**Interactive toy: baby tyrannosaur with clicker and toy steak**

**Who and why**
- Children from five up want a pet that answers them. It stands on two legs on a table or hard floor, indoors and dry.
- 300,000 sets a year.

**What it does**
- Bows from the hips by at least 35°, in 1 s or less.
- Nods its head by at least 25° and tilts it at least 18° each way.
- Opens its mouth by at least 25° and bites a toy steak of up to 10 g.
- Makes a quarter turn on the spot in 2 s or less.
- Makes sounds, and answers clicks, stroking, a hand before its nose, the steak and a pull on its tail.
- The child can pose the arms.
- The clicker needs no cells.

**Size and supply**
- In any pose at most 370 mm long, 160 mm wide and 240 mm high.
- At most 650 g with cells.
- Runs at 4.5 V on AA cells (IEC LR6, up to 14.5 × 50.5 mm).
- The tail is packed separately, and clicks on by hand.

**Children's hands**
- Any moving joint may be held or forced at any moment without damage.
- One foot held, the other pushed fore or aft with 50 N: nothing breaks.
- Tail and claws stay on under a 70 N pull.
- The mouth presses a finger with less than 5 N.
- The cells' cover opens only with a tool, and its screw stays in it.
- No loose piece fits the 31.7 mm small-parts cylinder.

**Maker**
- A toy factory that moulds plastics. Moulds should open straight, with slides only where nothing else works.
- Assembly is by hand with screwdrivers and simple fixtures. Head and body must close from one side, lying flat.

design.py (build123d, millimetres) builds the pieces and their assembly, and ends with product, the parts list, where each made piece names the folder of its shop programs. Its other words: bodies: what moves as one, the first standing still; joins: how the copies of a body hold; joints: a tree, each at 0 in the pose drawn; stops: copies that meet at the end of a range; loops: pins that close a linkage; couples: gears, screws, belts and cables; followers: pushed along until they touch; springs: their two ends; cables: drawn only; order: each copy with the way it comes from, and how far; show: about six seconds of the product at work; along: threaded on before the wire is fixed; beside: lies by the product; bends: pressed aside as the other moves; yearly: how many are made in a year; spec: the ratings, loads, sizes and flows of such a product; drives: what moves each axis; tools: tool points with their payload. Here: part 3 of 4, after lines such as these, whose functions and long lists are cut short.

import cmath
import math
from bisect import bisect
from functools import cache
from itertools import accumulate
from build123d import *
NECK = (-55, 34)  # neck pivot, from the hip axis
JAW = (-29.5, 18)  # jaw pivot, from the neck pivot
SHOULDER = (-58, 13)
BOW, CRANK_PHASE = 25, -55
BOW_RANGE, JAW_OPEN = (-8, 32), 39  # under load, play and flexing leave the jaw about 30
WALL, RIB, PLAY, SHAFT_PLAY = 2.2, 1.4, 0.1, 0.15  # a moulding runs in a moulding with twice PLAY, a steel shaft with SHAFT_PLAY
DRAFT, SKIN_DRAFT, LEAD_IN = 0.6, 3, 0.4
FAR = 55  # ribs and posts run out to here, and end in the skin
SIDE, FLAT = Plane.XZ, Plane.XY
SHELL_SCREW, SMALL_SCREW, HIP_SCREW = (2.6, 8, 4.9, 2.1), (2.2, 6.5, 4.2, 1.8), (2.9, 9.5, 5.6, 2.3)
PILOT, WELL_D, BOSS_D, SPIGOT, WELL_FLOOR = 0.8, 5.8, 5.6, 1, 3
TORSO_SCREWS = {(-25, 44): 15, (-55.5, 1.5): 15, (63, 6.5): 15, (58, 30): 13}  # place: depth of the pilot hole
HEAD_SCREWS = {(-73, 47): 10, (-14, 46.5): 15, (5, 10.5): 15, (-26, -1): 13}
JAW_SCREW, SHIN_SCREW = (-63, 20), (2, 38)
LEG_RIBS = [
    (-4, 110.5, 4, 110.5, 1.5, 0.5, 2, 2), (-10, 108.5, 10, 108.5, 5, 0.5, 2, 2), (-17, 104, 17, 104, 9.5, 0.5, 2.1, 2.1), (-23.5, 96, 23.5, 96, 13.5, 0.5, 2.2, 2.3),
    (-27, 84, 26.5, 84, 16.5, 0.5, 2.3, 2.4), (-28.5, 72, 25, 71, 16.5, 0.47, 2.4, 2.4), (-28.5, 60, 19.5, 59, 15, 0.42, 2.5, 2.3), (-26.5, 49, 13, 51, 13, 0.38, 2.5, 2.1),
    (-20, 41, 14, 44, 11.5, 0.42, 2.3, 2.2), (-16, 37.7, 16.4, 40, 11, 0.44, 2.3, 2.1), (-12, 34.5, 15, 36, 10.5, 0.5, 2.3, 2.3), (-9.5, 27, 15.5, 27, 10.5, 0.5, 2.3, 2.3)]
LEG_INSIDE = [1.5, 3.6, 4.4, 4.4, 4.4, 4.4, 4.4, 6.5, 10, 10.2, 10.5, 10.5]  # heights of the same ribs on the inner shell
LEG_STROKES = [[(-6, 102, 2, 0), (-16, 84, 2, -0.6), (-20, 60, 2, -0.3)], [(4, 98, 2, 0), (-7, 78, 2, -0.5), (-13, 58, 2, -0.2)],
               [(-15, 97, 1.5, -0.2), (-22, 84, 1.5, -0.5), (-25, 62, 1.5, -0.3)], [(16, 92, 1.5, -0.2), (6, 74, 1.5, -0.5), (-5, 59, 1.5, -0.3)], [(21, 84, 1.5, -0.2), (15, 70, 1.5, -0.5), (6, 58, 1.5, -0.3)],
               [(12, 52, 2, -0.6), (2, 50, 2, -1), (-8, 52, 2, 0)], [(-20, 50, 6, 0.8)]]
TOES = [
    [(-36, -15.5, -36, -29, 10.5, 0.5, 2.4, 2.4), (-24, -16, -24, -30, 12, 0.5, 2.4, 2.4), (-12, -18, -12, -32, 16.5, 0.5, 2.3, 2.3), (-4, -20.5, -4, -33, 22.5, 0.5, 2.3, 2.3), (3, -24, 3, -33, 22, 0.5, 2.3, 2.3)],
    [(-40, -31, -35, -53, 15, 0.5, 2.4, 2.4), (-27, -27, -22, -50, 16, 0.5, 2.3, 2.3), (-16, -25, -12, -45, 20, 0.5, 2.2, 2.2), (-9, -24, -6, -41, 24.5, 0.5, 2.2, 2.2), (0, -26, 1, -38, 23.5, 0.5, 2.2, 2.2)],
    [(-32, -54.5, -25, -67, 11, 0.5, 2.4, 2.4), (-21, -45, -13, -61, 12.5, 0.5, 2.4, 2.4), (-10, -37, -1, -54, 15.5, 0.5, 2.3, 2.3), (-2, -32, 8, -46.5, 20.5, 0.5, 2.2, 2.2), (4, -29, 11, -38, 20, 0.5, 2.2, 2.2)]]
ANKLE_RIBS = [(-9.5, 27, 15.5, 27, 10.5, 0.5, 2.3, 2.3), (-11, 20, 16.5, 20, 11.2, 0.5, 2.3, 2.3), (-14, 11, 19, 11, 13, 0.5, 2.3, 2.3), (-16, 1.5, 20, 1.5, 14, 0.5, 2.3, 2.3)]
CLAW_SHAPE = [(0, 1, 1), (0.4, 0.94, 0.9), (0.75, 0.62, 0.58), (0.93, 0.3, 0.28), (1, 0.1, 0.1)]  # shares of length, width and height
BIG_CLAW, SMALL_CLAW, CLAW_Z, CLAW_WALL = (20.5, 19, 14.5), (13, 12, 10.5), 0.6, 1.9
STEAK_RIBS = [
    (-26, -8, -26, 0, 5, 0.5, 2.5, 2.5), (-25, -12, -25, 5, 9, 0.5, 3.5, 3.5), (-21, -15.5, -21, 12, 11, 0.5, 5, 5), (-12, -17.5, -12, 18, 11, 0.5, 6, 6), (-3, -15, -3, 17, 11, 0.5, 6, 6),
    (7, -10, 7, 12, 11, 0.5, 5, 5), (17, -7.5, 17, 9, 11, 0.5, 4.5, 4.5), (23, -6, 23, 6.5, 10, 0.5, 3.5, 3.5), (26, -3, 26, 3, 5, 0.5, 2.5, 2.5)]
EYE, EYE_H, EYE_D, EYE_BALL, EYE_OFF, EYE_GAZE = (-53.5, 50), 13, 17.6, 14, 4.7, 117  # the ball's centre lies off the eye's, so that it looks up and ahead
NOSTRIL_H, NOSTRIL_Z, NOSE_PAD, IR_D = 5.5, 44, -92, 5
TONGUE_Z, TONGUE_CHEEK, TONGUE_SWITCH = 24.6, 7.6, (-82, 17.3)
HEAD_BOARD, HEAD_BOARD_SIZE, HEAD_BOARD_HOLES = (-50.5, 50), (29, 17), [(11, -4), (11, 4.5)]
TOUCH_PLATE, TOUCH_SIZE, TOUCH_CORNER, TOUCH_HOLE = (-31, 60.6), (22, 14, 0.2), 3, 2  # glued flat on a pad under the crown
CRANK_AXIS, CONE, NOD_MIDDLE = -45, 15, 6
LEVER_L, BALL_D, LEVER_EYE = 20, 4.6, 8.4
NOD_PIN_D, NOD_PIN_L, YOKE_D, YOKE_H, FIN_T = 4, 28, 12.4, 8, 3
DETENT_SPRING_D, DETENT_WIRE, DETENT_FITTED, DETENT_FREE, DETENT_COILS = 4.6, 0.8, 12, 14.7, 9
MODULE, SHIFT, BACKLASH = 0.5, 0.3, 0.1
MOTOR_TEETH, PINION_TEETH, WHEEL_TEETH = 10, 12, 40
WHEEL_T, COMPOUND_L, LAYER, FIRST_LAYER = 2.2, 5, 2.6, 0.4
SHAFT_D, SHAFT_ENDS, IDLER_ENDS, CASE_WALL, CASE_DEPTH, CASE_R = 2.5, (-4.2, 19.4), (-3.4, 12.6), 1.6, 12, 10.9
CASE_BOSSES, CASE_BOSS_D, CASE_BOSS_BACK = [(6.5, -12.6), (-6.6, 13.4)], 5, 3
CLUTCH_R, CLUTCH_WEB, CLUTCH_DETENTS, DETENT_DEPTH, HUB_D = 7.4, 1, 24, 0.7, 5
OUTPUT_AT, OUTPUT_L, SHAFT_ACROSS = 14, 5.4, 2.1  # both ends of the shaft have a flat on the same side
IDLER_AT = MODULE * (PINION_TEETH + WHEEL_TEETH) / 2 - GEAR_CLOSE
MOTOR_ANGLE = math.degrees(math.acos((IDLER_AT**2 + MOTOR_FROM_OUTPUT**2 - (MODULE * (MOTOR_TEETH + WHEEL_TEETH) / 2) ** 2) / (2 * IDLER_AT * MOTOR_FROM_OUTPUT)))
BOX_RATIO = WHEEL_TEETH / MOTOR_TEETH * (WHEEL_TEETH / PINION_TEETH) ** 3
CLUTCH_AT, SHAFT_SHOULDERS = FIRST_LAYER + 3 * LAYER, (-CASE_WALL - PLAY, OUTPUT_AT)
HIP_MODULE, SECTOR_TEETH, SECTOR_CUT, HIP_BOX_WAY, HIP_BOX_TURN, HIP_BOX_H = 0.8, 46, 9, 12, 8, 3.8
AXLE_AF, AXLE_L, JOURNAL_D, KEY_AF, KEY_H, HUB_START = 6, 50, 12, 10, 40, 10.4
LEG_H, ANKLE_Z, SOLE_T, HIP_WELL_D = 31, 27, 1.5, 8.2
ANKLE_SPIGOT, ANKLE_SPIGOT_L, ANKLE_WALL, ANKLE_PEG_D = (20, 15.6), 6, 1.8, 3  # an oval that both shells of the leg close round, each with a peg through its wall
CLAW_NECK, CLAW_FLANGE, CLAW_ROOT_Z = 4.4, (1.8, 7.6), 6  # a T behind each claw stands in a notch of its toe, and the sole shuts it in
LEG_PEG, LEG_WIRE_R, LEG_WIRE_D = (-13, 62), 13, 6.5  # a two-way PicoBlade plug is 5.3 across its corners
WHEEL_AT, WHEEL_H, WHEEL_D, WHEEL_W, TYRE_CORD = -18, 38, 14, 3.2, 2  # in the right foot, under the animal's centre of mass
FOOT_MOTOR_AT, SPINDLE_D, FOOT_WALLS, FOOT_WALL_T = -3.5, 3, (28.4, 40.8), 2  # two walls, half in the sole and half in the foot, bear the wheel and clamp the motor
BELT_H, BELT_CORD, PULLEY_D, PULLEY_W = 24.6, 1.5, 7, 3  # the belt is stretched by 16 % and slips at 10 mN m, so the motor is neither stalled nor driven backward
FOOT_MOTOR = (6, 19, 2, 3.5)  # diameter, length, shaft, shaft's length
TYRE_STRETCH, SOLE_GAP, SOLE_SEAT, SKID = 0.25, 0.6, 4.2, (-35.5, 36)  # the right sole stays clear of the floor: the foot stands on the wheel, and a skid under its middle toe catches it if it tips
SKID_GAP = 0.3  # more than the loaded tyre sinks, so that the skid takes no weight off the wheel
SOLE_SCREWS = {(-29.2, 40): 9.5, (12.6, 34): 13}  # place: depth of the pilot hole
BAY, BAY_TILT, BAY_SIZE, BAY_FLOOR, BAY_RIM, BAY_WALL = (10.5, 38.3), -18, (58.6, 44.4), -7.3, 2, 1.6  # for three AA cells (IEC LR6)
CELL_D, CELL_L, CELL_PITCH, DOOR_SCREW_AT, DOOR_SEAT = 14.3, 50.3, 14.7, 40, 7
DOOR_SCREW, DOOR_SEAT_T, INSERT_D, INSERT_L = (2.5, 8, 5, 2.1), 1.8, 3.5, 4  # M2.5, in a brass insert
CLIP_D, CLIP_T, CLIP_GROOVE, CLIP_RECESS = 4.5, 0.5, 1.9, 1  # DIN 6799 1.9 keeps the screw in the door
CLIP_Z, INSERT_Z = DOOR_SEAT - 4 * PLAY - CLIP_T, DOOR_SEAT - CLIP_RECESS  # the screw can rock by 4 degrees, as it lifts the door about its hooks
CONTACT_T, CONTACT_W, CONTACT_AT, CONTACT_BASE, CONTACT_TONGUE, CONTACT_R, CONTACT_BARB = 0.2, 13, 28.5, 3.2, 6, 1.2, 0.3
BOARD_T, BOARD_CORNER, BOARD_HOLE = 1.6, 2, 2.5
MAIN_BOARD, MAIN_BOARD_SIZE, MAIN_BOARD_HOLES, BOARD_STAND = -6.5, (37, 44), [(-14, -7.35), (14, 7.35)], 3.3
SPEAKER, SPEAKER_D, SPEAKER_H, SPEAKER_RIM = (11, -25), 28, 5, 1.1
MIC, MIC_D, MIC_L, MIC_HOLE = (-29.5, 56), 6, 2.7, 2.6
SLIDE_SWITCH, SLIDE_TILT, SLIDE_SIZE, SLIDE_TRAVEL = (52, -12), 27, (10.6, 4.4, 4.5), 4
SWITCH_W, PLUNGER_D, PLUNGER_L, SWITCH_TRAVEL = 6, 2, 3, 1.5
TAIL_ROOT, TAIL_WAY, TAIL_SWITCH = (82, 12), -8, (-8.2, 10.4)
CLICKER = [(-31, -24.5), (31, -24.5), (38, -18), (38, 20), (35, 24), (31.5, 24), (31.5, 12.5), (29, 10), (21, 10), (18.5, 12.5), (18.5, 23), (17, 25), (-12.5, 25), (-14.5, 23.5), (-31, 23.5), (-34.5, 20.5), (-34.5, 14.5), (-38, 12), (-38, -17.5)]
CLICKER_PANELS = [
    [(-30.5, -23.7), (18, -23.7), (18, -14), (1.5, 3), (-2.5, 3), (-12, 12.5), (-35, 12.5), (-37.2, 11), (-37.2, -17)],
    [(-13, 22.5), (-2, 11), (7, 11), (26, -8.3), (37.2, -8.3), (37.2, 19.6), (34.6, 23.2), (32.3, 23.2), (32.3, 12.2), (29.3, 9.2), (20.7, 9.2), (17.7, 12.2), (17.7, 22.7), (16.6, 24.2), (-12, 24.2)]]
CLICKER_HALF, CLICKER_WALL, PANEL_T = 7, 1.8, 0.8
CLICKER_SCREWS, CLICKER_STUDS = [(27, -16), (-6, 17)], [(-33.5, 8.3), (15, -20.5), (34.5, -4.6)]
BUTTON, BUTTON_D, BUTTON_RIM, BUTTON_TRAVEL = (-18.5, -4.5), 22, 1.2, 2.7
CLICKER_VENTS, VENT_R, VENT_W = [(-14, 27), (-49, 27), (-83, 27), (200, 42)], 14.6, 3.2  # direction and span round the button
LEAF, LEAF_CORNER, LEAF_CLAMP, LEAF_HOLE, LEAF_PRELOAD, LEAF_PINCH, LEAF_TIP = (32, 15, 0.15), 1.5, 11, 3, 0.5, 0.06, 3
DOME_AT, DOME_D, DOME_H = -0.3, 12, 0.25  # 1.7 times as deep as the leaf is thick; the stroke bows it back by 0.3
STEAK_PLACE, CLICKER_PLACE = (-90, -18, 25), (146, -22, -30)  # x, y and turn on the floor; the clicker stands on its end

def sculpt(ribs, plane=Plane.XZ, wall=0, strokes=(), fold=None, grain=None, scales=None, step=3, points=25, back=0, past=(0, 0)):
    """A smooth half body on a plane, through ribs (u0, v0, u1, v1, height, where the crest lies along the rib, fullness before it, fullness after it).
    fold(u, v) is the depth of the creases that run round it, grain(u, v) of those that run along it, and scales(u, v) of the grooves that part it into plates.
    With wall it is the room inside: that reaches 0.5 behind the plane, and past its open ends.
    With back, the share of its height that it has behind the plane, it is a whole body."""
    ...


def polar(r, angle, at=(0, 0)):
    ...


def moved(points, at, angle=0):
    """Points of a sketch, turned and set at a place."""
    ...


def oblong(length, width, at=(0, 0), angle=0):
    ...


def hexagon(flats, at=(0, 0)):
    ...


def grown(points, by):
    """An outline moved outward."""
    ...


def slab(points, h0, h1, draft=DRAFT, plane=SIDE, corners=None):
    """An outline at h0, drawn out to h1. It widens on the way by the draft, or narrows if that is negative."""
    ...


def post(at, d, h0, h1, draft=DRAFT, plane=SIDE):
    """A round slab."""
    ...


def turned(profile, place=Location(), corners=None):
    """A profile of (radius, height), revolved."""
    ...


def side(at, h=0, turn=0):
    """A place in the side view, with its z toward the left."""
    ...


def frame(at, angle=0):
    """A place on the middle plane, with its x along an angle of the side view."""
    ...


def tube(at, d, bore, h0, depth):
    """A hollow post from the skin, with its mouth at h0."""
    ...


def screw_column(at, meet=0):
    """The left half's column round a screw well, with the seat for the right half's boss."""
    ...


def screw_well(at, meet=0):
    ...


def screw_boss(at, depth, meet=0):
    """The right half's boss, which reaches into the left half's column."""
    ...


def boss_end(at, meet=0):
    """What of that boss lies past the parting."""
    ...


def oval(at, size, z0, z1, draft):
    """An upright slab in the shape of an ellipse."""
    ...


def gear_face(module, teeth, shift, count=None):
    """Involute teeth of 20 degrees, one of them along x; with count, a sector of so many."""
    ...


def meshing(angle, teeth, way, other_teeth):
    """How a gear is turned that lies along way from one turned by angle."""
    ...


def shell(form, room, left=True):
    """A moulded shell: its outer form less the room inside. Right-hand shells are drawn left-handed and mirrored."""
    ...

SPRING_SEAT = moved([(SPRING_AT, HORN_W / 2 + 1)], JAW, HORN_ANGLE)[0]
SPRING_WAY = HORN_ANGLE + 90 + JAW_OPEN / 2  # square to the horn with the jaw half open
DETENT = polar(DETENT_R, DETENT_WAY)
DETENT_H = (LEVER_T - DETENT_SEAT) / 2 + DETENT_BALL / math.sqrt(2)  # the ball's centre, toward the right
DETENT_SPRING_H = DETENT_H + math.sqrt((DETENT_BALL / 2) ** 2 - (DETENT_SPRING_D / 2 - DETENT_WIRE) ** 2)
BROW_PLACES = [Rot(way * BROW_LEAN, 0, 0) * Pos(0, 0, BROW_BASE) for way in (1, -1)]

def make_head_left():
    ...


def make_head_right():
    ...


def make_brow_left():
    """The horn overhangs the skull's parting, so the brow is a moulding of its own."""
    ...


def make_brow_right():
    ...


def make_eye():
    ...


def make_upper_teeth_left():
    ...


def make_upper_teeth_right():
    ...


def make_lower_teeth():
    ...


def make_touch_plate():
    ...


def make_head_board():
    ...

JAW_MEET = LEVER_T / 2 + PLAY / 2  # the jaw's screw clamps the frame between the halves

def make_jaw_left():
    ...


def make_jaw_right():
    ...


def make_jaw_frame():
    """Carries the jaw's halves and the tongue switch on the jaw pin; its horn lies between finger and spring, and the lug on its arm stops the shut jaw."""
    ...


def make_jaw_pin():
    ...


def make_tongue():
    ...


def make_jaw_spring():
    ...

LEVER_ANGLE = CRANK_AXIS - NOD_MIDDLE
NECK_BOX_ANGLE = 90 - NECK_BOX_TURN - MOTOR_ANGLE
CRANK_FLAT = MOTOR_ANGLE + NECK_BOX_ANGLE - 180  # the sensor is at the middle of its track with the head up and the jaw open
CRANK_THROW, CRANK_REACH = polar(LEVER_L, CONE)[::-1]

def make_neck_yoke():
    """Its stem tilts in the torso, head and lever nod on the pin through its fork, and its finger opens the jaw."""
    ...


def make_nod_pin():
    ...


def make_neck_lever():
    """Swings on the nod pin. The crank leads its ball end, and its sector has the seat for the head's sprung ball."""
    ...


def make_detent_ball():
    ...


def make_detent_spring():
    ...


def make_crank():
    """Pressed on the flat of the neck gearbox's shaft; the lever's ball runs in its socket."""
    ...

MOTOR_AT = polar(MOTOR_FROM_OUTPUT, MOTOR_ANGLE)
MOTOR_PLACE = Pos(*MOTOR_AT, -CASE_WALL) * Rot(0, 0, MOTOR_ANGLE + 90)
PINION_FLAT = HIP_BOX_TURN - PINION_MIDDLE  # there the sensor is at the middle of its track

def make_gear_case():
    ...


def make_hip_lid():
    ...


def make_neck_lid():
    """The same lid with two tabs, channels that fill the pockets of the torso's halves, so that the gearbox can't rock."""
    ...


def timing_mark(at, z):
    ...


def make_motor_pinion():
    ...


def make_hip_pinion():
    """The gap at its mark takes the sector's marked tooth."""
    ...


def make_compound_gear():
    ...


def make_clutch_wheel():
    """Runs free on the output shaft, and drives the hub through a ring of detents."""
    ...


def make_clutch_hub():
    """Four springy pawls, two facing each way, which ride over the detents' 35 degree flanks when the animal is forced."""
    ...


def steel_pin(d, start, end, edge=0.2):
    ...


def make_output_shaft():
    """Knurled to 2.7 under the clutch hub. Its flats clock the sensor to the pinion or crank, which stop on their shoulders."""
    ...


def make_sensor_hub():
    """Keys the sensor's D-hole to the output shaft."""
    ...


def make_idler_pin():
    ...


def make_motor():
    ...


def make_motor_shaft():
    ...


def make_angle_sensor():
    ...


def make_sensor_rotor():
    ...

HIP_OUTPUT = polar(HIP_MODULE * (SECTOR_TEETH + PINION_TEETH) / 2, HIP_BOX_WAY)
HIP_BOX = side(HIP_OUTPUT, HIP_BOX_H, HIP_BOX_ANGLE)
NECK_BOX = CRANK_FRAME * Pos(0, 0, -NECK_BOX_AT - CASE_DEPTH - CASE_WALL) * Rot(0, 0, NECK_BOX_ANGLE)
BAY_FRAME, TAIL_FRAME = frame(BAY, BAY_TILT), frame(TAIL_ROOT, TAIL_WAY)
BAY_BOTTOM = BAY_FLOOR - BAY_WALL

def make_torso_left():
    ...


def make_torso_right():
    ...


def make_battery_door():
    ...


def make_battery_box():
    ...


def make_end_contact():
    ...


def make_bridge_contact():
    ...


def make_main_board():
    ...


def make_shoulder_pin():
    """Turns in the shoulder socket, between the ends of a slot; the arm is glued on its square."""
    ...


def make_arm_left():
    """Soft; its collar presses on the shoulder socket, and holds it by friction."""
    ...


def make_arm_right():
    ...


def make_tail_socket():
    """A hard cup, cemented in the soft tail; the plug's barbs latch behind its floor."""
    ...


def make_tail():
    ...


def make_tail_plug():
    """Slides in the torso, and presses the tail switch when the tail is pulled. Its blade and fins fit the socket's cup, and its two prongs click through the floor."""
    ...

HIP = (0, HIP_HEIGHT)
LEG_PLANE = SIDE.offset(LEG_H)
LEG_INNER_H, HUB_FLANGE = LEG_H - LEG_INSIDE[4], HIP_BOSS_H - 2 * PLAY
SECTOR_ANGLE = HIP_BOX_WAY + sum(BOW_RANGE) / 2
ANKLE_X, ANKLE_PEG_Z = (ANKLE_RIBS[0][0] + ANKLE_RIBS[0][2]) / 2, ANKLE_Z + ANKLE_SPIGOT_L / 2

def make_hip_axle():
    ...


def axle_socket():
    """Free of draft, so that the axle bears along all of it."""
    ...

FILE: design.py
@cache
def make_hip_hub():
    """Keyed to the axle and to a leg; the torso turns on its journal."""
    with BuildPart() as hub:
        add([post((0, 0), JOURNAL_D + 2.4, HUB_FLANGE - 2, HUB_FLANGE, 0, FLAT), post((0, 0), AXLE_AF + 5.5, HUB_FLANGE - 2, HUB_START, -DRAFT, FLAT)])
        add(post((0, 0), JOURNAL_D, HUB_FLANGE, LEG_INNER_H, -DRAFT, FLAT))
        add(slab(hexagon(KEY_AF), LEG_INNER_H, KEY_H, -DRAFT, FLAT) & post((0, 0), KEY_AF - 1, KEY_H, LEG_INNER_H, 45, FLAT))
        add(axle_socket(), mode=Mode.SUBTRACT)
        add(post((0, 0), PILOT * HIP_SCREW[0], KEY_H, AXLE_L / 2, -DRAFT, FLAT), mode=Mode.SUBTRACT)
    return hub.part


def make_hip_sector():
    """The left hub, with the toothed sector that the hip gearbox climbs."""
    start, end, pitch = HUB_FLANGE - 2, HIP_BOX_H + OUTPUT_AT + OUTPUT_L, HIP_MODULE * SECTOR_TEETH / 2
    with BuildPart() as sector:
        extrude(Pos(0, 0, start) * Rot(0, 0, SECTOR_ANGLE) * gear_face(HIP_MODULE, SECTOR_TEETH, -SHIFT, SECTOR_CUT), end - start, dir=(0, 0, 1))
        add([post((0, 0), 2 * pitch - 7, start + 2, start + 8, 1, FLAT), post((0, 0), JOURNAL_D, 0, 30, 0, FLAT), timing_mark(polar(pitch - 2.2, SECTOR_ANGLE), end)], mode=Mode.SUBTRACT)
        add(make_hip_hub())
    return sector.part


def ankle_spigot(h, by=0):
    return oval((ANKLE_X, -h), [size + 2 * by for size in ANKLE_SPIGOT], ANKLE_Z - 1, ANKLE_Z + ANKLE_SPIGOT_L, -DRAFT)


def ankle_seat(h):
    """What a shell of the leg, parted at h, has round the foot's spigot; and its peg."""
    tip = h + ANKLE_SPIGOT[1] / 2 - ANKLE_WALL - LEAD_IN
    seat = slab(oblong(FAR, ANKLE_SPIGOT_L - 0.4, (ANKLE_X, ANKLE_PEG_Z - 0.3)), h, h + 15) - ankle_spigot(h, PLAY / 2)
    return [seat, post((ANKLE_X, ANKLE_PEG_Z), ANKLE_PEG_D, tip + LEAD_IN, h + 15), post((ANKLE_X, ANKLE_PEG_Z), ANKLE_PEG_D, tip + LEAD_IN, tip, -45)]


@cache
def leg_form():
    with BuildPart() as form:
        add(sculpt(LEG_RIBS, LEG_PLANE, strokes=LEG_STROKES, fold=lambda x, z: 0.25 * (z < 100), step=1.6, points=45))
        add(post(HIP, HIP_WELL_D, KEY_H + 2, FAR, 2), mode=Mode.SUBTRACT)
        add(Pos(0, -LEG_H, 0) * boss_end(SHIN_SCREW))
    return form.part


@cache
def leg_room():
    with BuildPart() as room:
        add(sculpt(LEG_RIBS, LEG_PLANE, wall=WALL, strokes=LEG_STROKES, step=2.4, past=(0, 1.5)))
        add(post(HIP, HIP_WELL_D + 3.2, KEY_H, FAR, 2), mode=Mode.SUBTRACT)
        add(post(HIP, HIP_SCREW[0] + 0.3, LEG_H, KEY_H + 3, 0))
        add(Pos(0, -LEG_H, 0) * screw_boss(SHIN_SCREW, 8), mode=Mode.SUBTRACT)
        add([tube(LEG_PEG, 5.8, 3 + PLAY, LEG_H, 11), *ankle_seat(LEG_H)], mode=Mode.SUBTRACT)
    return room.part


def make_leg_left():
    return shell(leg_form(), leg_room())


def make_leg_right():
    return shell(leg_form(), leg_room(), False)


INNER_RIBS = [(*rib[:4], height, rib[5], *((3, 3) if height < 5 else rib[6:])) for rib, height in zip(LEG_RIBS, LEG_INSIDE)]
WIRE_SLOT = [90 + bow for bow in BOW_RANGE]


@cache
def inner_form():
    """The leg's inner shell is drawn on the middle plane, so that the left-handed one is the right leg's."""
    with BuildPart() as form:
        add(sculpt(INNER_RIBS, step=2))
        add(screw_well(SHIN_SCREW), mode=Mode.SUBTRACT)
        add([slab(hexagon(KEY_AF + 3.4, HIP), LEG_H - KEY_H + PLAY / 2, 1), post(LEG_PEG, 2.9, -3, 1)])
        add(slab(hexagon(KEY_AF + PLAY / 2, HIP), LEG_INSIDE[4] + 0.5, LEG_H - KEY_H, -DRAFT), mode=Mode.SUBTRACT)  # socket for the hub
    return form.part


@cache
def inner_room(wired):
    with BuildPart() as room:
        add(sculpt(INNER_RIBS, wall=2, step=2.4, past=(0, 1.5)))
        add([screw_column(SHIN_SCREW), slab(hexagon(KEY_AF + 3.4, HIP), LEG_H - KEY_H + PLAY / 2, 8), post(LEG_PEG, 2.9, -3, 8), *ankle_seat(0)], mode=Mode.SUBTRACT)
        if wired:
            with BuildSketch(SIDE.offset(1)):
                with Locations(HIP):
                    SlotArc(Edge.make_circle(LEG_WIRE_R, start_angle=WIRE_SLOT[0], end_angle=WIRE_SLOT[1]), LEG_WIRE_D)
            extrude(amount=5)
    return room.part


def make_inner_leg_left():
    return shell(inner_form(), inner_room(False), False)


def make_inner_leg_right():
    return shell(inner_form(), inner_room(True))


SOLE_PLANE = Plane.XY.offset(SOLE_T)
TOE_WALL = WALL + 0.3  # of the toes' ends, which lean back by the draft
FOOT_WALL_X = (WHEEL_AT - SPINDLE_D / 2 - 2, FOOT_MOTOR_AT + FOOT_MOTOR[0] / 2 + 1.6)


def toe_end(toe, back=0):
    """The middle of a toe's end on the floor, with -x ahead."""
    x0, y0, x1, y1 = toe[0][:4]
    return Pos((x0 + x1) / 2, (y0 + y1) / 2, 0) * Rot(0, 0, math.degrees(math.atan2(x1 - x0, y0 - y1))) * Pos(back, 0, 0)


def ahead():
    return Rot(0, DRAFT, 0) * Solid.make_box(6, 40, 40, Plane((-6, -20, -2)))

@cache
def foot_form():
    with BuildPart() as form:
        add(sculpt(ANKLE_RIBS, LEG_PLANE, back=1))
        for toe in TOES:
            rim = [(*toe[0][:2], 2.4, 0.9), (*toe[0][2:4], 2.4, 0.9)]  # round the claw
            add(sculpt(toe, SOLE_PLANE, strokes=[rim], fold=lambda x, y: 0.35 * (x < -6), step=1.4, past=(0.5, 0)) - toe_end(toe) * ahead())
        add(ankle_spigot(LEG_H))
    return form.part


def ankle_window(way):
    """For the peg of the outer shell, or if way is -1 of the inner."""
    return post((ANKLE_X, ANKLE_PEG_Z), ANKLE_PEG_D + 2 * PLAY, LEG_H + way * (ANKLE_SPIGOT[1] / 2 - ANKLE_WALL - 0.5), LEG_H + way * FAR, 0)


def foot_walls(hand, z0, z1, draft):
    """The walls across wheel and motor."""
    return [slab(oblong(FOOT_WALL_X[1] - FOOT_WALL_X[0], FOOT_WALL_T, (sum(FOOT_WALL_X) / 2, hand * h)), z0, z1, draft, FLAT) for h in FOOT_WALLS]


def foot_seats(hand):
    ends = (-hand * (FOOT_WALLS[0] - FOOT_WALL_T), -hand * (FOOT_WALLS[1] + FOOT_WALL_T))
    return [post((x, WHEEL_D / 2), d, *ends, 0) for x, d in ((WHEEL_AT, SPINDLE_D + 2 * PLAY), (FOOT_MOTOR_AT, FOOT_MOTOR[0] + 0.04))]


@cache
def foot_room(driven):
    top, ceiling = ANKLE_Z + ANKLE_SPIGOT_L, WHEEL_D / 2 + PLAY / 2
    with BuildPart() as room:
        add(sculpt(ANKLE_RIBS, LEG_PLANE, wall=WALL, back=1, past=(-WALL, 0.6)))
        for toe in TOES:
            add(sculpt(toe, SOLE_PLANE, wall=WALL, step=3, points=17, past=(-WALL, -WALL)) - toe_end(toe, TOE_WALL) * ahead())
            add(toe_end(toe) * slab(oblong(2 * TOE_WALL, CLAW_NECK + 2 * PLAY, (TOE_WALL - 1, 0)), SOLE_T - 1, CLAW_ROOT_Z + PLAY / 2, -DRAFT, FLAT))  # notch for the claw
        for length, at, turn, height in ((11, (-19, -28.3), 0, ceiling), (19, (-14.6, -43.6), 32, 8)):  # the walls between the toes end bluntly
            add(slab(oblong(length, 4, at, turn), SOLE_T - 1, height, -3, FLAT))
        add(oval((ANKLE_X, -LEG_H), [size - 2 * ANKLE_WALL for size in ANKLE_SPIGOT], ANKLE_Z - 4, top + 1, -DRAFT))
        if driven:
            add(foot_walls(-1, ceiling, top + 1, DRAFT), mode=Mode.SUBTRACT)
            add(foot_seats(-1))
        for (x, y), depth in SOLE_SCREWS.items() if driven else ():  # bosses for the sole's screws
            add(post((x, -y), 4.6, SOLE_SEAT, top + 1, DRAFT, FLAT) - post((x, -y), PILOT * SMALL_SCREW[0], SOLE_SEAT, SOLE_SEAT + depth, -DRAFT, FLAT), mode=Mode.SUBTRACT)
    return room.part


def make_foot_left():
    return shell(foot_form(), [foot_room(False), ankle_window(1), ankle_window(-1)])


def make_foot_right():
    return shell(foot_form(), [foot_room(True), ankle_window(1), ankle_window(-1)], False)


def claw_body(size, wall=0):
    length, width, height = size
    ribs = [(-a * length, -b * width / 2, -a * length, b * width / 2, c * height, 0.5, 2.2, 2.2) for a, b, c in CLAW_SHAPE]
    grooves = [[(0, k * width, 0.05 * width, -0.45), (-0.85 * length, 0.45 * k * width, 0.05 * width, -0.1)] for k in (-0.27, 0, 0.27)]
    return sculpt(ribs, Plane.XY.offset(CLAW_Z), wall=wall, strokes=grooves, step=1.5, points=17 if wall else 33)


def claw_form(size):
    flange = TOE_WALL + 2 * PLAY + CLAW_FLANGE[0] / 2
    with BuildPart() as form:
        add(claw_body(size))
        add([slab(oblong(*sizes, (x, 0)), CLAW_Z, CLAW_ROOT_Z, -DRAFT, FLAT) for x, sizes in ((flange / 2 - 0.5, (flange + 1, CLAW_NECK + PLAY)), (flange, CLAW_FLANGE))])
    return form.part


def claw_room(size):
    with BuildPart() as room:
        add(claw_body(size, CLAW_WALL))
        add(Pos(-CLAW_WALL, 0, 0) * Rot(0, 0, 180) * ahead(), mode=Mode.SUBTRACT)  # its back wall
        add(slab(oblong(12, 12, (6, 0)), 0, SOLE_T, 0, FLAT))  # the sole runs under its root
    return room.part


def make_big_claw():
    return shell(claw_form(BIG_CLAW), claw_room(BIG_CLAW))


def make_small_claw():
    return shell(claw_form(SMALL_CLAW), claw_room(SMALL_CLAW))


SOLE = [(-35.7, -15.8), (-24, -16.3), (-12, -18.2), (2, -17.3), (13, -19.5), (19, -26.5), (19, -35.5), (14, -41.5), (7.8, -46.3), (-1.2, -53.8), (-13.2, -60.8), (-24.9, -66.6), (-31.6, -54.6), (-24.5, -49.5), (-34.8, -52.6), (-39.6, -31.2), (-33, -29.3), (-35.7, -28.7)]
SOLE_CORNERS = [0, *range(11, len(SOLE))]
WHEEL_PLACE = Pos(WHEEL_AT, WHEEL_H, WHEEL_D / 2) * Rot(90, 0, 0)
BELT_PLACE = Pos(FOOT_MOTOR_AT, BELT_H, WHEEL_D / 2) * Rot(90, 0, 0)
FOOT_MOTOR_PLACE = BELT_PLACE * Pos(0, 0, -PULLEY_W / 2 - 0.5)


def make_sole_left():
    """Hard and smooth: the animal turns about this foot."""
    with BuildPart() as sole:
        add(slab(SOLE, 0, SOLE_T, 0, FLAT, SOLE_CORNERS))
        add([post(at, 4, SOLE_T, SOLE_T + 2, -3, FLAT) for at in ((-26, -20.5), (-18, -58.5), (15.3, -31))])  # locate it in the foot
    return sole.part


def make_sole_right():
    """Hard, and screwed on: it comes off with the wheel and its motor."""
    with BuildPart() as sole:
        add(slab([(x, -y) for x, y in SOLE], SOLE_GAP, SOLE_T, 0, FLAT, SOLE_CORNERS))
        add(post(SKID, 3, SKID_GAP, SOLE_GAP, 30, FLAT))
        for at in SOLE_SCREWS:
            add(post(at, 7.2, SOLE_T, SOLE_SEAT, -2, FLAT))
            add([post(at, SMALL_SCREW[2] + 0.4, SOLE_SEAT - CASE_WALL, SOLE_GAP, 2, FLAT), post(at, SMALL_SCREW[0] + 0.3, SOLE_GAP, SOLE_SEAT, 0, FLAT)], mode=Mode.SUBTRACT)
        add(foot_walls(1, SOLE_T, WHEEL_D / 2, -DRAFT))
        add(foot_seats(1), mode=Mode.SUBTRACT)
        add(slab(oblong(RIB, FOOT_WALLS[1] - FOOT_WALLS[0], (FOOT_MOTOR_AT, sum(FOOT_WALLS) / 2)), SOLE_T, 3.7, 0, FLAT))  # rib between them
        add(slab(oblong(12, WHEEL_W + 4 * PLAY, (WHEEL_AT, WHEEL_H)), 0, SOLE_T, 0, FLAT), mode=Mode.SUBTRACT)
    return sole.part


def pulley_bore():
    with BuildSketch(Plane.XY.offset(-PULLEY_W / 2)) as bore:
        Circle(FOOT_MOTOR[2] / 2 - 0.03)
        Rectangle(4, FOOT_MOTOR[2] - 0.46, mode=Mode.INTERSECT)
    return Solid.extrude(bore.sketch.face(), (0, 0, FAR))


def pulley():
    r = PULLEY_D / 2 + 0.4
    with BuildPart() as sheave:
        add(turned([(0, -PULLEY_W / 2), (r, 0.1 - PULLEY_W / 2), (r, PULLEY_W / 2 - 0.1), (0, PULLEY_W / 2)]))
        add(turned([(r + 0.1, 0.9), (PULLEY_D / 2 - BELT_CORD / 2, 0.62), (PULLEY_D / 2 - BELT_CORD / 2, -0.62), (r + 0.1, -0.9)]), mode=Mode.SUBTRACT)
        Torus(PULLEY_D / 2, BELT_CORD / 2, mode=Mode.SUBTRACT)
    return sheave.part


def make_motor_pulley():
    return shell(pulley(), pulley_bore())


def make_belt():
    span = FOOT_MOTOR_AT - WHEEL_AT
    with BuildPart() as belt:
        with BuildSketch(mode=Mode.PRIVATE) as loop:
            with Locations((-span / 2, 0)):
                SlotCenterToCenter(span, PULLEY_D)
        with BuildSketch(Plane.YZ.offset(-span / 2)):
            with Locations((PULLEY_D / 2, 0)):
                Circle(BELT_CORD / 2)
        sweep(path=loop.sketch.wire())
    return belt.part


def make_wheel():
    """Wheel, spindle and pulley in one; its face and a collar keep it between the foot's walls."""
    inner, outer = (WHEEL_H - h for h in FOOT_WALLS)
    with BuildPart() as wheel:
        add(turned([(0, -WHEEL_W / 2), (WHEEL_D / 2 - 1, 0.1 - WHEEL_W / 2), (WHEEL_D / 2 - 1, WHEEL_W / 2 - 0.1), (0, WHEEL_W / 2)]))
        Torus((WHEEL_D - TYRE_CORD) / 2 + TYRE_STRETCH, TYRE_CORD / 2, mode=Mode.SUBTRACT)  # the groove stretches the tyre by 5 %; the tyre is drawn slack
        add([Pos(0, 0, WHEEL_H - BELT_H) * pulley(), post((0, 0), SPINDLE_D, outer - FOOT_WALL_T / 2, WHEEL_H - BELT_H, 0, FLAT)])
        collar = inner - FOOT_WALL_T / 2 - 2 * PLAY
        add(post((0, 0), SPINDLE_D + 2, collar, collar - 1, 0, FLAT))
    return wheel.part


def make_tyre():
    with BuildPart() as tyre:
        Torus((WHEEL_D - TYRE_CORD) / 2, TYRE_CORD / 2)
    return tyre.part


def make_foot_motor():
    d, length, shaft, _ = FOOT_MOTOR
    with BuildPart() as motor:
        add(post((0, 0), d, 0, -length, 0, FLAT))
        add(post((0, 0), shaft + 0.06, 0, -3.1, 0, FLAT), mode=Mode.SUBTRACT)
    return motor.part


def make_foot_motor_shaft():
    _, _, d, length = FOOT_MOTOR
    with BuildPart() as shaft:
        add(post((0, 0), d, -3, length, 0, FLAT))
        with Locations((0, d - 0.2, 2.3), (0, 0.2 - d, 2.3)):
            Box(4, d, 4, mode=Mode.SUBTRACT)  # two flats
    return shaft.part


# ---------------------------------------------------------------- clicker and steak
# The clicker's halves meet at z = 0.

LEAF_END = (BUTTON[0] + LEAF[0] - LEAF_TIP, BUTTON[1])
CLAMP_AT = (LEAF_END[0] - LEAF_CLAMP / 2, BUTTON[1])


def clicker_room(way):
    return slab(grown(CLICKER, -CLICKER_WALL), 0, way * (CLICKER_HALF - CLICKER_WALL), -2, FLAT)


def clicker_half(way):
    with BuildPart() as half:
        bevel = way * (CLICKER_HALF - 0.5)
        add([slab(CLICKER, 0, bevel, -2, FLAT), slab(grown(CLICKER, -abs(bevel) * math.tan(math.radians(2))), bevel, way * CLICKER_HALF, -45, FLAT)])
        add(clicker_room(way), mode=Mode.SUBTRACT)
        add(Solid.make_cylinder(2.2, 14.4, Plane((17.8, 20, 0), z_dir=(1, 0, 0))).split(Plane.XY, Keep.TOP if way > 0 else Keep.BOTTOM))  # lanyard bar
        for x in (-3.5, 3.5):  # jaws that clamp the leaf
            add(slab(oblong(RIB, LEAF[1], (CLAMP_AT[0] + x, CLAMP_AT[1])), way * (LEAF[2] / 2 - LEAF_PINCH), way * (CLICKER_HALF - 1), DRAFT, FLAT))
    return half.part


def make_clicker_front():
    top = CLICKER_HALF + PANEL_T
    with BuildPart() as front:
        add(clicker_half(1))
        add([slab(panel, CLICKER_HALF - 0.2, top, -35, FLAT) for panel in CLICKER_PANELS])
        add(slab(oblong(19.6, 6.6, (5.8, 19.6)), top, top - 0.3, -30, FLAT), mode=Mode.SUBTRACT)  # a shallow frame round three pads
        add([slab(oblong(4.6, 4.6, (5.8 + x, 19.6)), top - 0.3, top + 0.5, -20, FLAT) for x in (-6, 0, 6)])
        add([post(at, 2.4, top, top + 0.5, -30, FLAT) for at in CLICKER_STUDS])
        add([post(at, BOSS_D, -SPIGOT, CLICKER_HALF - 1, DRAFT, FLAT) for at in CLICKER_SCREWS])
        add([post(at, PILOT * SMALL_SCREW[0], -SPIGOT, CLICKER_HALF - 1.3, -DRAFT, FLAT) for at in CLICKER_SCREWS], mode=Mode.SUBTRACT)
        add(post(BUTTON, BUTTON_D + 0.5, 0, top, 0, FLAT), mode=Mode.SUBTRACT)
        for way, span in CLICKER_VENTS:
            rims = [[polar(VENT_R + k * VENT_W / 2, way + k * a * span / 2, BUTTON) for a in (-1, 0, 1)] for k in (1, -1)]
            add(slab([*rims[0], *rims[1]], CLICKER_HALF - CLICKER_WALL - 0.1, top, 0, FLAT, [0, 2, 3, 5]), mode=Mode.SUBTRACT)
    return front.part


def make_clicker_back():
    with BuildPart() as back:
        add(clicker_half(-1))
        add([post(at, 8, 0, 1 - CLICKER_HALF, DRAFT, FLAT) for at in CLICKER_SCREWS])
        add(post(CLAMP_AT, LEAF_HOLE, 1 - CLICKER_HALF, 1.5, -DRAFT, FLAT))  # locates the leaf
        add(post(BUTTON, 3, 1 - CLICKER_HALF, -BUTTON_TRAVEL - LEAF_PRELOAD - LEAF[2] / 2, -DRAFT, FLAT))  # stop
        for at in CLICKER_SCREWS:
            add([post(at, BOSS_D + 2 * PLAY, 0, -SPIGOT, 0, FLAT), post(at, SMALL_SCREW[0] + 0.3, 0, -3, 0, FLAT), post(at, 4.8, -2.4, -CLICKER_HALF, 1, FLAT)], mode=Mode.SUBTRACT)
    return back.part


def make_clicker_button():
    under, top = CLICKER_HALF - CLICKER_WALL, CLICKER_HALF + PANEL_T + 2.4
    with BuildPart() as button:
        add([post((0, 0), BUTTON_D, under, top, -DRAFT, FLAT), post((0, 0), BUTTON_D + 2.4, under - BUTTON_RIM, under, 0, FLAT)])
        fillet(button.edges().sort_by(Axis.Z)[-1], 1)
        add(post((0, 0), BUTTON_D - 3.2, under - BUTTON_RIM, top - 2, -DRAFT, FLAT), mode=Mode.SUBTRACT)
        add(post((0, 0), 3.4, top - 1.5, LEAF[2] / 2 - LEAF_PRELOAD, -DRAFT, FLAT))
        with BuildSketch(Plane.XY.offset(top)):  # grip grooves
            for y, length in ((-7.2, 9), (-2.4, 17), (2.4, 17), (7.2, 9)):
                with Locations(polar(y, 45)):
                    SlotOverall(length, 1.6, rotation=-45)
        extrude(amount=-0.6, mode=Mode.SUBTRACT)
    return button.part


def leaf_dome(z):
    """A shallow spherical cap under z, which snaps through as the leaf bends, and back."""
    radius = (DOME_D**2 / 4 + DOME_H**2) / (2 * DOME_H)
    with BuildPart() as dome:
        with BuildSketch(Plane.XZ):
            with BuildLine():
                arc = RadiusArc((0, z - DOME_H), (DOME_D / 2, z), -radius)
                Polyline(arc @ 1, (0, z), arc @ 0)
            make_face()
        revolve(axis=Axis.Z)
    return Pos(DOME_AT, 0, 0) * dome.part


def make_clicker_leaf():
    with BuildPart() as leaf:
        with BuildSketch():
            RectangleRounded(*LEAF[:2], LEAF_CORNER)
            with Locations(((LEAF[0] - LEAF_CLAMP) / 2, 0)):
                Circle(LEAF_HOLE / 2, mode=Mode.SUBTRACT)
        extrude(amount=LEAF[2])
        add(leaf_dome(0))
        add(leaf_dome(LEAF[2]), mode=Mode.SUBTRACT)
    return leaf.part


def steak_form():
    return sculpt(STEAK_RIBS, Plane.XY, step=1.5, points=33)


def steak_room():
    """Hollow underneath, so that it squeezes."""
    return slab([(-21.5, -8), (-12, -14), (-3, -11.5), (7, -6.5), (20, -3.5), (20, 4.5), (7, 8.5), (-3, 13.5), (-12, 14.5), (-19, 8)], -0.5, 7, -5, FLAT)


def make_steak():
    return shell(steak_form(), steak_room())


# ---------------------------------------------------------------- bought parts

def screw(size):
    d, length, head, height = size
    with BuildPart() as piece:
        add(turned([(0, -length), (0.1 * d, -length), (d / 2, 0.8 * d - length), (d / 2, 0), (head / 2, 0), (head / 2, height / 2), (0.44 * head, 0.8 * height), (0.33 * head, height), (0, height)], corners=[0, 1, 2, 3, 4, 5, 7, 8]))
        with Locations((0, 0, height)):  # cross recess
            Box(0.55 * head, 0.6, 0.9 * height, mode=Mode.SUBTRACT)
            Box(0.6, 0.55 * head, 0.9 * height, mode=Mode.SUBTRACT)
    return piece.part


def make_shell_screw():
    return screw(SHELL_SCREW)


def make_small_screw():
    return screw(SMALL_SCREW)


def make_hip_screw():
    return screw(HIP_SCREW)


def make_door_screw():
    """A captive pan-head screw, grooved for its clip."""
    d, length, *_ = DOOR_SCREW
    groove = CLIP_Z - DOOR_SEAT - DOOR_SEAT_T
    with BuildPart() as piece:
        add(screw(DOOR_SCREW))
        add(post((0, 0), d, -length, groove, 0, FLAT))
        add(post((0, 0), d + 1, groove, groove + CLIP_T + 0.04, 0, FLAT) - post((0, 0), CLIP_GROOVE, 0, -length, 0, FLAT), mode=Mode.SUBTRACT)
    return piece.part


def make_door_clip():
    with BuildPart() as clip:
        with BuildSketch():
            Circle(CLIP_D / 2)
            Circle(CLIP_GROOVE / 2, mode=Mode.SUBTRACT)
            Rectangle(CLIP_D, 0.85 * CLIP_GROOVE, align=(Align.MIN, Align.CENTER), mode=Mode.SUBTRACT)
        extrude(amount=CLIP_T)
    return clip.part


def make_door_insert():
    with BuildPart() as insert:
        with BuildSketch():
            Circle(INSERT_D / 2)
            Circle(DOOR_SCREW[0] / 2, mode=Mode.SUBTRACT)
        extrude(amount=-INSERT_L)
    return insert.part


def make_cell():
    with BuildPart() as cell:
        add(post((0, 0), CELL_D, 0, CELL_L - 1.2, 0, FLAT))
        chamfer(cell.edges().filter_by(GeomType.CIRCLE), 0.4)
        add(post((0, 0), 5.1, 1, CELL_L, 0, FLAT))
    return cell.part


def make_infrared_diode():
    with BuildPart() as diode:
        add([post((0, 0), IR_D + 0.8, -1, 0, 0, FLAT), post((0, 0), IR_D, 0, 5.1, 0, FLAT)])
        with Locations((0, 0, 5.1)):
            Sphere(IR_D / 2)
        with Locations((-1.27, 0, -2.5), (1.27, 0, -2.5)):
            Box(0.5, 0.5, 3)
    return diode.part


def make_speaker():
    """Its rim lies on z = 0, and it sounds downward."""
    r = SPEAKER_D / 2
    with BuildPart() as speaker:
        add(turned([(0, 0.6), (4, 1.6), (r - 2, 0.5), (r - 2, 0), (r, 0), (r, SPEAKER_RIM), (r - 2.3, SPEAKER_RIM), (r - 2.7, 3.1), (6.75, 3.1), (6.75, SPEAKER_H), (0, SPEAKER_H)]))
        with Locations((0, -9, 3.3)):
            Box(8, 3, 0.6)  # solder pads
    return speaker.part


def make_microphone():
    with BuildPart() as microphone:
        add(post((0, 0), MIC_D, 0, -MIC_L, 0, FLAT))
        with Locations((-1, 0, -MIC_L), (1, 0, -MIC_L)):
            Box(1, 2, 0.6)
    return microphone.part


def make_push_switch():
    with BuildPart() as switch:
        Box(SWITCH_W, SWITCH_W, SWITCH_W)
        add(post((0, 0), PLUNGER_D + 0.1, SWITCH_W / 2, -1, 0, FLAT), mode=Mode.SUBTRACT)
        with Locations((-1.2, 0, -SWITCH_W / 2 - 0.4), (1.2, 0, -SWITCH_W / 2 - 0.4)):
            Box(0.3, 1.4, 0.8)  # solder lugs
    return switch.part


def make_switch_plunger():
    return steel_pin(PLUNGER_D, SWITCH_TRAVEL - 1, SWITCH_W / 2 + PLUNGER_L)


def make_slide_switch():
    length, width, height = SLIDE_SIZE
    with BuildPart() as switch:
        Box(length, width, height)
        with Locations((0, 0, -height / 2)):
            Box(SLIDE_TRAVEL + 2.04, 1.7, 2, mode=Mode.SUBTRACT)
        with Locations(*[(x, 0, height / 2 + 1.5) for x in (-3, -1, 1, 3)]):
            Box(0.6, 0.4, 3)
    return switch.part


def make_slide_lever():
    with BuildPart() as lever:
        with Locations((-SLIDE_TRAVEL / 2, 0, 0.95 - SLIDE_SIZE[2] / 2)):
            Box(2, 1.5, 6, align=(Align.CENTER, Align.CENTER, Align.MAX))
    return lever.part


# ---------------------------------------------------------------- where everything lies

def head_pose(phase):
    """Tilt and nod of the head at an angle of the neck's crank."""
    ball = (frame((0, 0), CRANK_AXIS) * Pos(CRANK_REACH, *polar(CRANK_THROW, phase)[::-1])).position
    return -math.degrees(math.atan2(ball.Y, -ball.Z)), -math.degrees(math.acos(ball.X / LEVER_L)) - LEVER_ANGLE


def gear_train(box):
    """Places of the motor's pinion, of the three compound gears and of the clutch wheel, all in mesh."""
    third = meshing(0, WHEEL_TEETH, 0, PINION_TEETH)
    second = meshing(third, WHEEL_TEETH, 180, PINION_TEETH)
    first = meshing(second, WHEEL_TEETH, 0, PINION_TEETH)
    motor = meshing(first, WHEEL_TEETH, math.degrees(math.atan2(MOTOR_AT[1], MOTOR_AT[0] - IDLER_AT)), MOTOR_TEETH)
    gears = [Pos(x, 0, FIRST_LAYER + k * LAYER) * Rot(0, 0, turn) for k, (x, turn) in enumerate([(IDLER_AT, first), (0, second), (IDLER_AT, third), (0, 0)])]
    return [box * place for place in (Pos(*MOTOR_AT, 0.2) * Rot(0, 0, motor), *gears)]


def both_sides(at, h, turn=0):
    return [side(at, h, turn), side(at, -h, turn) * Rot(180, 0, 0)]


def contact_place(turn, y):
    return BATTERY * Rot(0, 0, turn) * Pos(CONTACT_AT, y, BAY_FLOOR) * Rot(0, 0, -90) * Rot(90, 0, 0)


def claw_place(toe, way):
    (x, y, _), (_, _, turn) = toe_end(toe).position, toe_end(toe).orientation
    return Pos(x, way * y, 0) * Rot(0, 0, way * turn)


TILT, NOD = head_pose(CRANK_PHASE)
TORSO = frame(HIP, BOW)
YOKE = TORSO * frame(NECK) * Rot(-TILT, 0, 0)
HEAD = YOKE * frame((0, 0), NOD)
LEVER = HEAD * frame((0, 0), LEVER_ANGLE)
BOXES = [TORSO * HIP_BOX, TORSO * NECK_BOX]
BATTERY, TAIL = TORSO * BAY_FRAME, TORSO * TAIL_FRAME
BOARD = BATTERY * Pos(MAIN_BOARD, 0, BAY_BOTTOM - BOARD_STAND) * Rot(180, 0, 0)
CRANK = BOXES[1] * Pos(0, 0, OUTPUT_AT) * Rot(0, 0, CRANK_PHASE - NECK_BOX_ANGLE)
HIP_PINION = TORSO * side(HIP_OUTPUT, HIP_BOX_H + OUTPUT_AT, meshing(SECTOR_ANGLE - BOW, SECTOR_TEETH, HIP_BOX_WAY, PINION_TEETH))
SHAFTS = [place * Pos(0, 0, -OUTPUT_AT) * Rot(0, 0, flat) for place, flat in ((HIP_PINION, PINION_FLAT), (CRANK, CRANK_FLAT))]
DETENT_SPRING = HEAD * side(DETENT, -DETENT_SPRING_H - DETENT_FITTED)
HEAD_BOARD_PLACE = HEAD * side(HEAD_BOARD, -BOARD_T / 2)
SWITCHES = [HEAD * frame(TONGUE_SWITCH), TAIL * frame(TAIL_SWITCH, 90)]
SLIDE = TORSO * frame(SLIDE_SWITCH, SLIDE_TILT)
SPRING = HEAD * frame(SPRING_SEAT, SPRING_WAY) * Rot(0, 90, 0)
NOSTRILS = [HEAD * Pos(0, y, 0) * frame((NOSE_PAD, NOSTRIL_Z), 90) for y in (-NOSTRIL_H, NOSTRIL_H)]
REMOTE = Pos(*CLICKER_PLACE[:2], 0) * Rot(0, 0, CLICKER_PLACE[2]) * side((0, -min(CLICKER)[0]), turn=90)
SHELL_SCREWS = [
    *(TORSO * side(at, WELL_FLOOR) for at in TORSO_SCREWS), *(HEAD * side(at, WELL_FLOOR) for at in HEAD_SCREWS), HEAD * side(JAW_SCREW, JAW_MEET + WELL_FLOOR),
    *both_sides(SHIN_SCREW, WELL_FLOOR - LEG_H)[::-1]]
SMALL_SCREWS = [
    *(box * Pos(*at, CASE_DEPTH + CASE_WALL) for box in BOXES for at in CASE_BOSSES), *(BOARD * Pos(*at, BOARD_T) for at in MAIN_BOARD_HOLES),
    *(HEAD * side(at, BOARD_T / 2) for at in moved(HEAD_BOARD_HOLES, HEAD_BOARD)), *(REMOTE * Pos(*at, -2.4) * Rot(180, 0, 0) for at in CLICKER_SCREWS),
    *(Pos(*at, SOLE_SEAT - CASE_WALL) * Rot(180, 0, 0) for at in SOLE_SCREWS)]

if __name__ == "__main__":
    eye, diode, case, motor, motor_shaft, motor_pinion = make_eye(), make_infrared_diode(), make_gear_case(), make_motor(), make_motor_shaft(), make_motor_pinion()
    idler, gear, clutch_wheel, clutch_hub, output_shaft = make_idler_pin(), make_compound_gear(), make_clutch_wheel(), make_clutch_hub(), make_output_shaft()
    sensor, rotor, sensor_hub, cell = make_angle_sensor(), make_sensor_rotor(), make_sensor_hub(), make_cell()
    end_contact, bridge_contact, big_claw, small_claw = make_end_contact(), make_bridge_contact(), make_big_claw(), make_small_claw()
    shoulder_pin, shell_screw, small_screw, hip_screw = make_shoulder_pin(), make_shell_screw(), make_small_screw(), make_hip_screw()
    assembly = Compound(children=[
        Location() * make_leg_left(),  # Leg left-1
        Location() * make_leg_right(),  # Leg right-1
        Pos(0, -LEG_H, 0) * make_inner_leg_left(),  # Inner leg left-1
        Pos(0, LEG_H, 0) * make_inner_leg_right(),  # Inner leg right-1
        Location() * make_foot_left(),  # Foot left-1
        Location() * make_foot_right(),  # Foot right-1
        Location() * make_sole_left(),  # Sole left-1
        Location() * make_sole_right(),  # Sole right-1
        *[claw_place(TOES[1], way) * big_claw for way in (1, -1)],  # Big claw
        *[claw_place(toe, way) * small_claw for way in (1, -1) for toe in TOES[::2]],  # Small claw
        FOOT_MOTOR_PLACE * make_foot_motor(),  # Foot motor-1
        FOOT_MOTOR_PLACE * make_foot_motor_shaft(),  # Foot motor shaft-1
        BELT_PLACE * make_motor_pulley(),  # Motor pulley-1
        BELT_PLACE * make_belt(),  # Belt-1
        WHEEL_PLACE * make_wheel(),  # Wheel-1
        WHEEL_PLACE * make_tyre(),  # Tyre-1
        side(HIP) * make_hip_axle(),  # Hip axle-1
        side(HIP) * make_hip_sector(),  # Hip sector-1
        side(HIP) * Rot(180, 0, 0) * make_hip_hub(),  # Hip hub-1
        *[place * hip_screw for place in both_sides(HIP, KEY_H + 2)],  # Hip screw
        TORSO * make_torso_left(),  # Torso left-1
        TORSO * make_torso_right(),  # Torso right-1
        BATTERY * make_battery_door(),  # Battery door-1
        BATTERY * Pos(DOOR_SCREW_AT, 0, DOOR_SEAT + DOOR_SEAT_T) * make_door_screw(),  # Door screw-1
        BATTERY * Pos(DOOR_SCREW_AT, 0, CLIP_Z) * Rot(0, 0, 180) * make_door_clip(),  # Door clip-1
        BATTERY * Pos(DOOR_SCREW_AT, 0, INSERT_Z) * make_door_insert(),  # Door insert-1
        BATTERY * make_battery_box(),  # Battery box-1
        *[contact_place(turn, CELL_PITCH) * end_contact for turn in (0, 180)],  # End contact
        *[contact_place(turn, -CELL_PITCH / 2) * bridge_contact for turn in (0, 180)],  # Bridge contact
        *[BATTERY * Pos(0, k * CELL_PITCH, 0) * Rot(0, 90 if k else -90, 0) * Pos(0, 0, -CELL_L / 2) * cell for k in (-1, 0, 1)],  # Cell
        BOARD * make_main_board(),  # Main board-1
        TORSO * frame(SPEAKER) * make_speaker(),  # Speaker-1
        TORSO * frame(MIC) * make_microphone(),  # Microphone-1
        SLIDE * make_slide_switch(),  # Slide switch-1
        SLIDE * make_slide_lever(),  # Slide lever-1
        SWITCHES[0] * make_push_switch(),  # Detector switch-1
        SWITCHES[0] * make_switch_plunger(),  # Detector plunger-1
        SWITCHES[1] * make_push_switch(),  # Push switch-1
        SWITCHES[1] * make_switch_plunger(),  # Switch plunger-1
        *[box * case for box in BOXES],  # Gear case
        BOXES[0] * make_hip_lid(),  # Hip lid-1
        BOXES[1] * make_neck_lid(),  # Neck lid-1
        *[box * MOTOR_PLACE * motor for box in BOXES],  # Motor
        *[box * MOTOR_PLACE * motor_shaft for box in BOXES],  # Motor shaft
        *[gear_train(box)[0] * motor_pinion for box in BOXES],  # Motor pinion
        *[box * Pos(IDLER_AT, 0, IDLER_ENDS[0]) * idler for box in BOXES],  # Idler pin
        *[place * gear for box in BOXES for place in gear_train(box)[1:4]],  # Compound gear
        *[gear_train(box)[4] * clutch_wheel for box in BOXES],  # Clutch wheel

        *[box * Pos(0, 0, CLUTCH_AT + CLUTCH_WEB + PLAY) * clutch_hub for box in BOXES],  # Clutch hub
        *[place * output_shaft for place in SHAFTS],  # Output shaft
        *[box * Pos(0, 0, -CASE_WALL) * Rot(0, 0, MOTOR_ANGLE) * sensor for box in BOXES],  # Angle sensor
        *[place * Pos(0, 0, -CASE_WALL) * rotor for place in SHAFTS],  # Sensor rotor
        *[place * Pos(0, 0, -CASE_WALL) * sensor_hub for place in SHAFTS],  # Sensor hub
        HIP_PINION * make_hip_pinion(),  # Hip pinion-1
        CRANK * make_crank(),  # Crank-1
        *[TORSO * frame(SHOULDER) * Rot(0, 0, turn) * shoulder_pin for turn in (0, 180)],  # Shoulder pin
        TORSO * frame(SHOULDER) * make_arm_left(),  # Arm left-1
        TORSO * frame(SHOULDER) * make_arm_right(),  # Arm right-1
        TAIL * make_tail_plug(),  # Tail plug-1
        TAIL * make_tail_socket(),  # Tail socket-1
        TAIL * make_tail(),  # Tail-1
        YOKE * make_neck_yoke(),  # Neck yoke-1
        HEAD * make_neck_lever(),  # Neck lever-1
        YOKE * side((0, 0), -NOD_PIN_L / 2) * make_nod_pin(),  # Nod pin-1
        HEAD * side(DETENT, -DETENT_H) * make_detent_ball(),  # Detent ball-1
        DETENT_SPRING * make_detent_spring(),  # Detent spring-1
        HEAD * make_head_left(),  # Head left-1
        HEAD * make_head_right(),  # Head right-1
        HEAD * BROW_PLACES[0] * make_brow_left(),  # Brow left-1
        HEAD * BROW_PLACES[1] * make_brow_right(),  # Brow right-1
        *[HEAD * place * eye for place in both_sides(EYE, EYE_H, EYE_GAZE)],  # Eye
        NOSTRILS[0] * diode,  # Infrared emitter-1
        NOSTRILS[1] * make_infrared_diode(),  # Infrared receiver-1
        HEAD_BOARD_PLACE * make_head_board(),  # Head board-1
        HEAD * frame(TOUCH_PLATE) * make_touch_plate(),  # Touch plate-1
        HEAD * make_upper_teeth_left(),  # Upper teeth left-1
        HEAD * make_upper_teeth_right(),  # Upper teeth right-1
        SPRING * make_jaw_spring(),  # Jaw spring-1
        HEAD * make_jaw_frame(),  # Jaw frame-1
        HEAD * side(JAW) * make_jaw_pin(),  # Jaw pin-1
        HEAD * make_jaw_left(),  # Jaw left-1
        HEAD * make_jaw_right(),  # Jaw right-1
        HEAD * make_lower_teeth(),  # Lower teeth-1
        HEAD * make_tongue(),  # Tongue-1
        *[place * shell_screw for place in SHELL_SCREWS],  # Shell screw
        *[place * small_screw for place in SMALL_SCREWS],  # Small screw
        REMOTE * make_clicker_front(),  # Clicker front-1
        REMOTE * make_clicker_back(),  # Clicker back-1
        REMOTE * Pos(*BUTTON, 0) * make_clicker_button(),  # Clicker button-1
        REMOTE * Pos(LEAF_END[0] - LEAF[0] / 2, LEAF_END[1], -LEAF[2] / 2) * make_clicker_leaf(),  # Clicker leaf-1
        Pos(*STEAK_PLACE[:2], 0) * Rot(0, 0, STEAK_PLACE[2]) * make_steak(),  # Steak-1
    ])


# ---------------------------------------------------------------- the product

def at(place, x=0, y=0, z=0):
    return [round(v, 3) for v in (place * Pos(x, y, z)).position]


def way(place, x=0, y=0, z=0):
    return [round(v, 5) for v in (place * Pos(x, y, z)).position - place.position]


def copies(name, *numbers):
    return [f"{name}-{k}" for k in numbers]


def one(*names):
    return [f"{name}-1" for name in names]


def put(names, way=None, travel=30, **more):
    step = {"put": [names] if isinstance(names, str) else names, **more}
    return {**step, "from": way, "travel": travel} if way else step


def group(name, *steps):
    return {"group": name, "steps": list(steps)}


def hinge(name, on, place, **more):
    """A hinge about the z of a place; the body that it moves has its name."""
    return {"name": name, "type": "hinge", "on": on, "moves": name, "at": at(place), "axis": way(place, z=1), **more}


def slide(name, on, place, direction, travel, **more):
    return {"name": name, "type": "slide", "on": on, "moves": name, "at": at(place), "axis": way(place, *direction), "range": [0, travel], **more}


LEFT, RIGHT, UP, DOWN = [0, -1, 0], [0, 1, 0], [0, 0, 1], [0, 0, -1]
HEAD_LEFT, HEAD_RIGHT = way(HEAD, y=-1), way(HEAD, y=1)
ORANGE, CREAM, WHITE, BLACK, GREY = "#d9772b plastic", "#efe0b4 plastic", "white plastic", "black plastic", "#8d958c plastic"
DRIVES = ["hip", "neck"]
OUTPUTS = ["hip pinion", "crank"]
MOTOR_NAME = "small brushed DC motor 130, 6 V, 12500 rpm"
MOTOR_RATED, MOTOR_RPM, STAGE_EFFICIENCY = 0.0007, 7000, 0.9  # N m, and its speed at that torque on 4.5 V
CLUTCH_SLIPS = 0.1  # N m, greased; the pawls then bear 39 MPa, and the last pinion's teeth 26
BELT_SLIPS = 0.01  # N m; turning the bowed animal takes 0.004 at the wheel, and the tyre grips up to 0.013
TILT_MOST = math.degrees(math.asin(math.sin(math.radians(CONE)) / math.sin(math.radians(-CRANK_AXIS))))
HIP_RATIO = SECTOR_TEETH / PINION_TEETH
OUTPUT_RATED, OUTPUT_SPEED = MOTOR_RATED * BOX_RATIO * STAGE_EFFICIENCY**4, 6 * MOTOR_RPM / BOX_RATIO
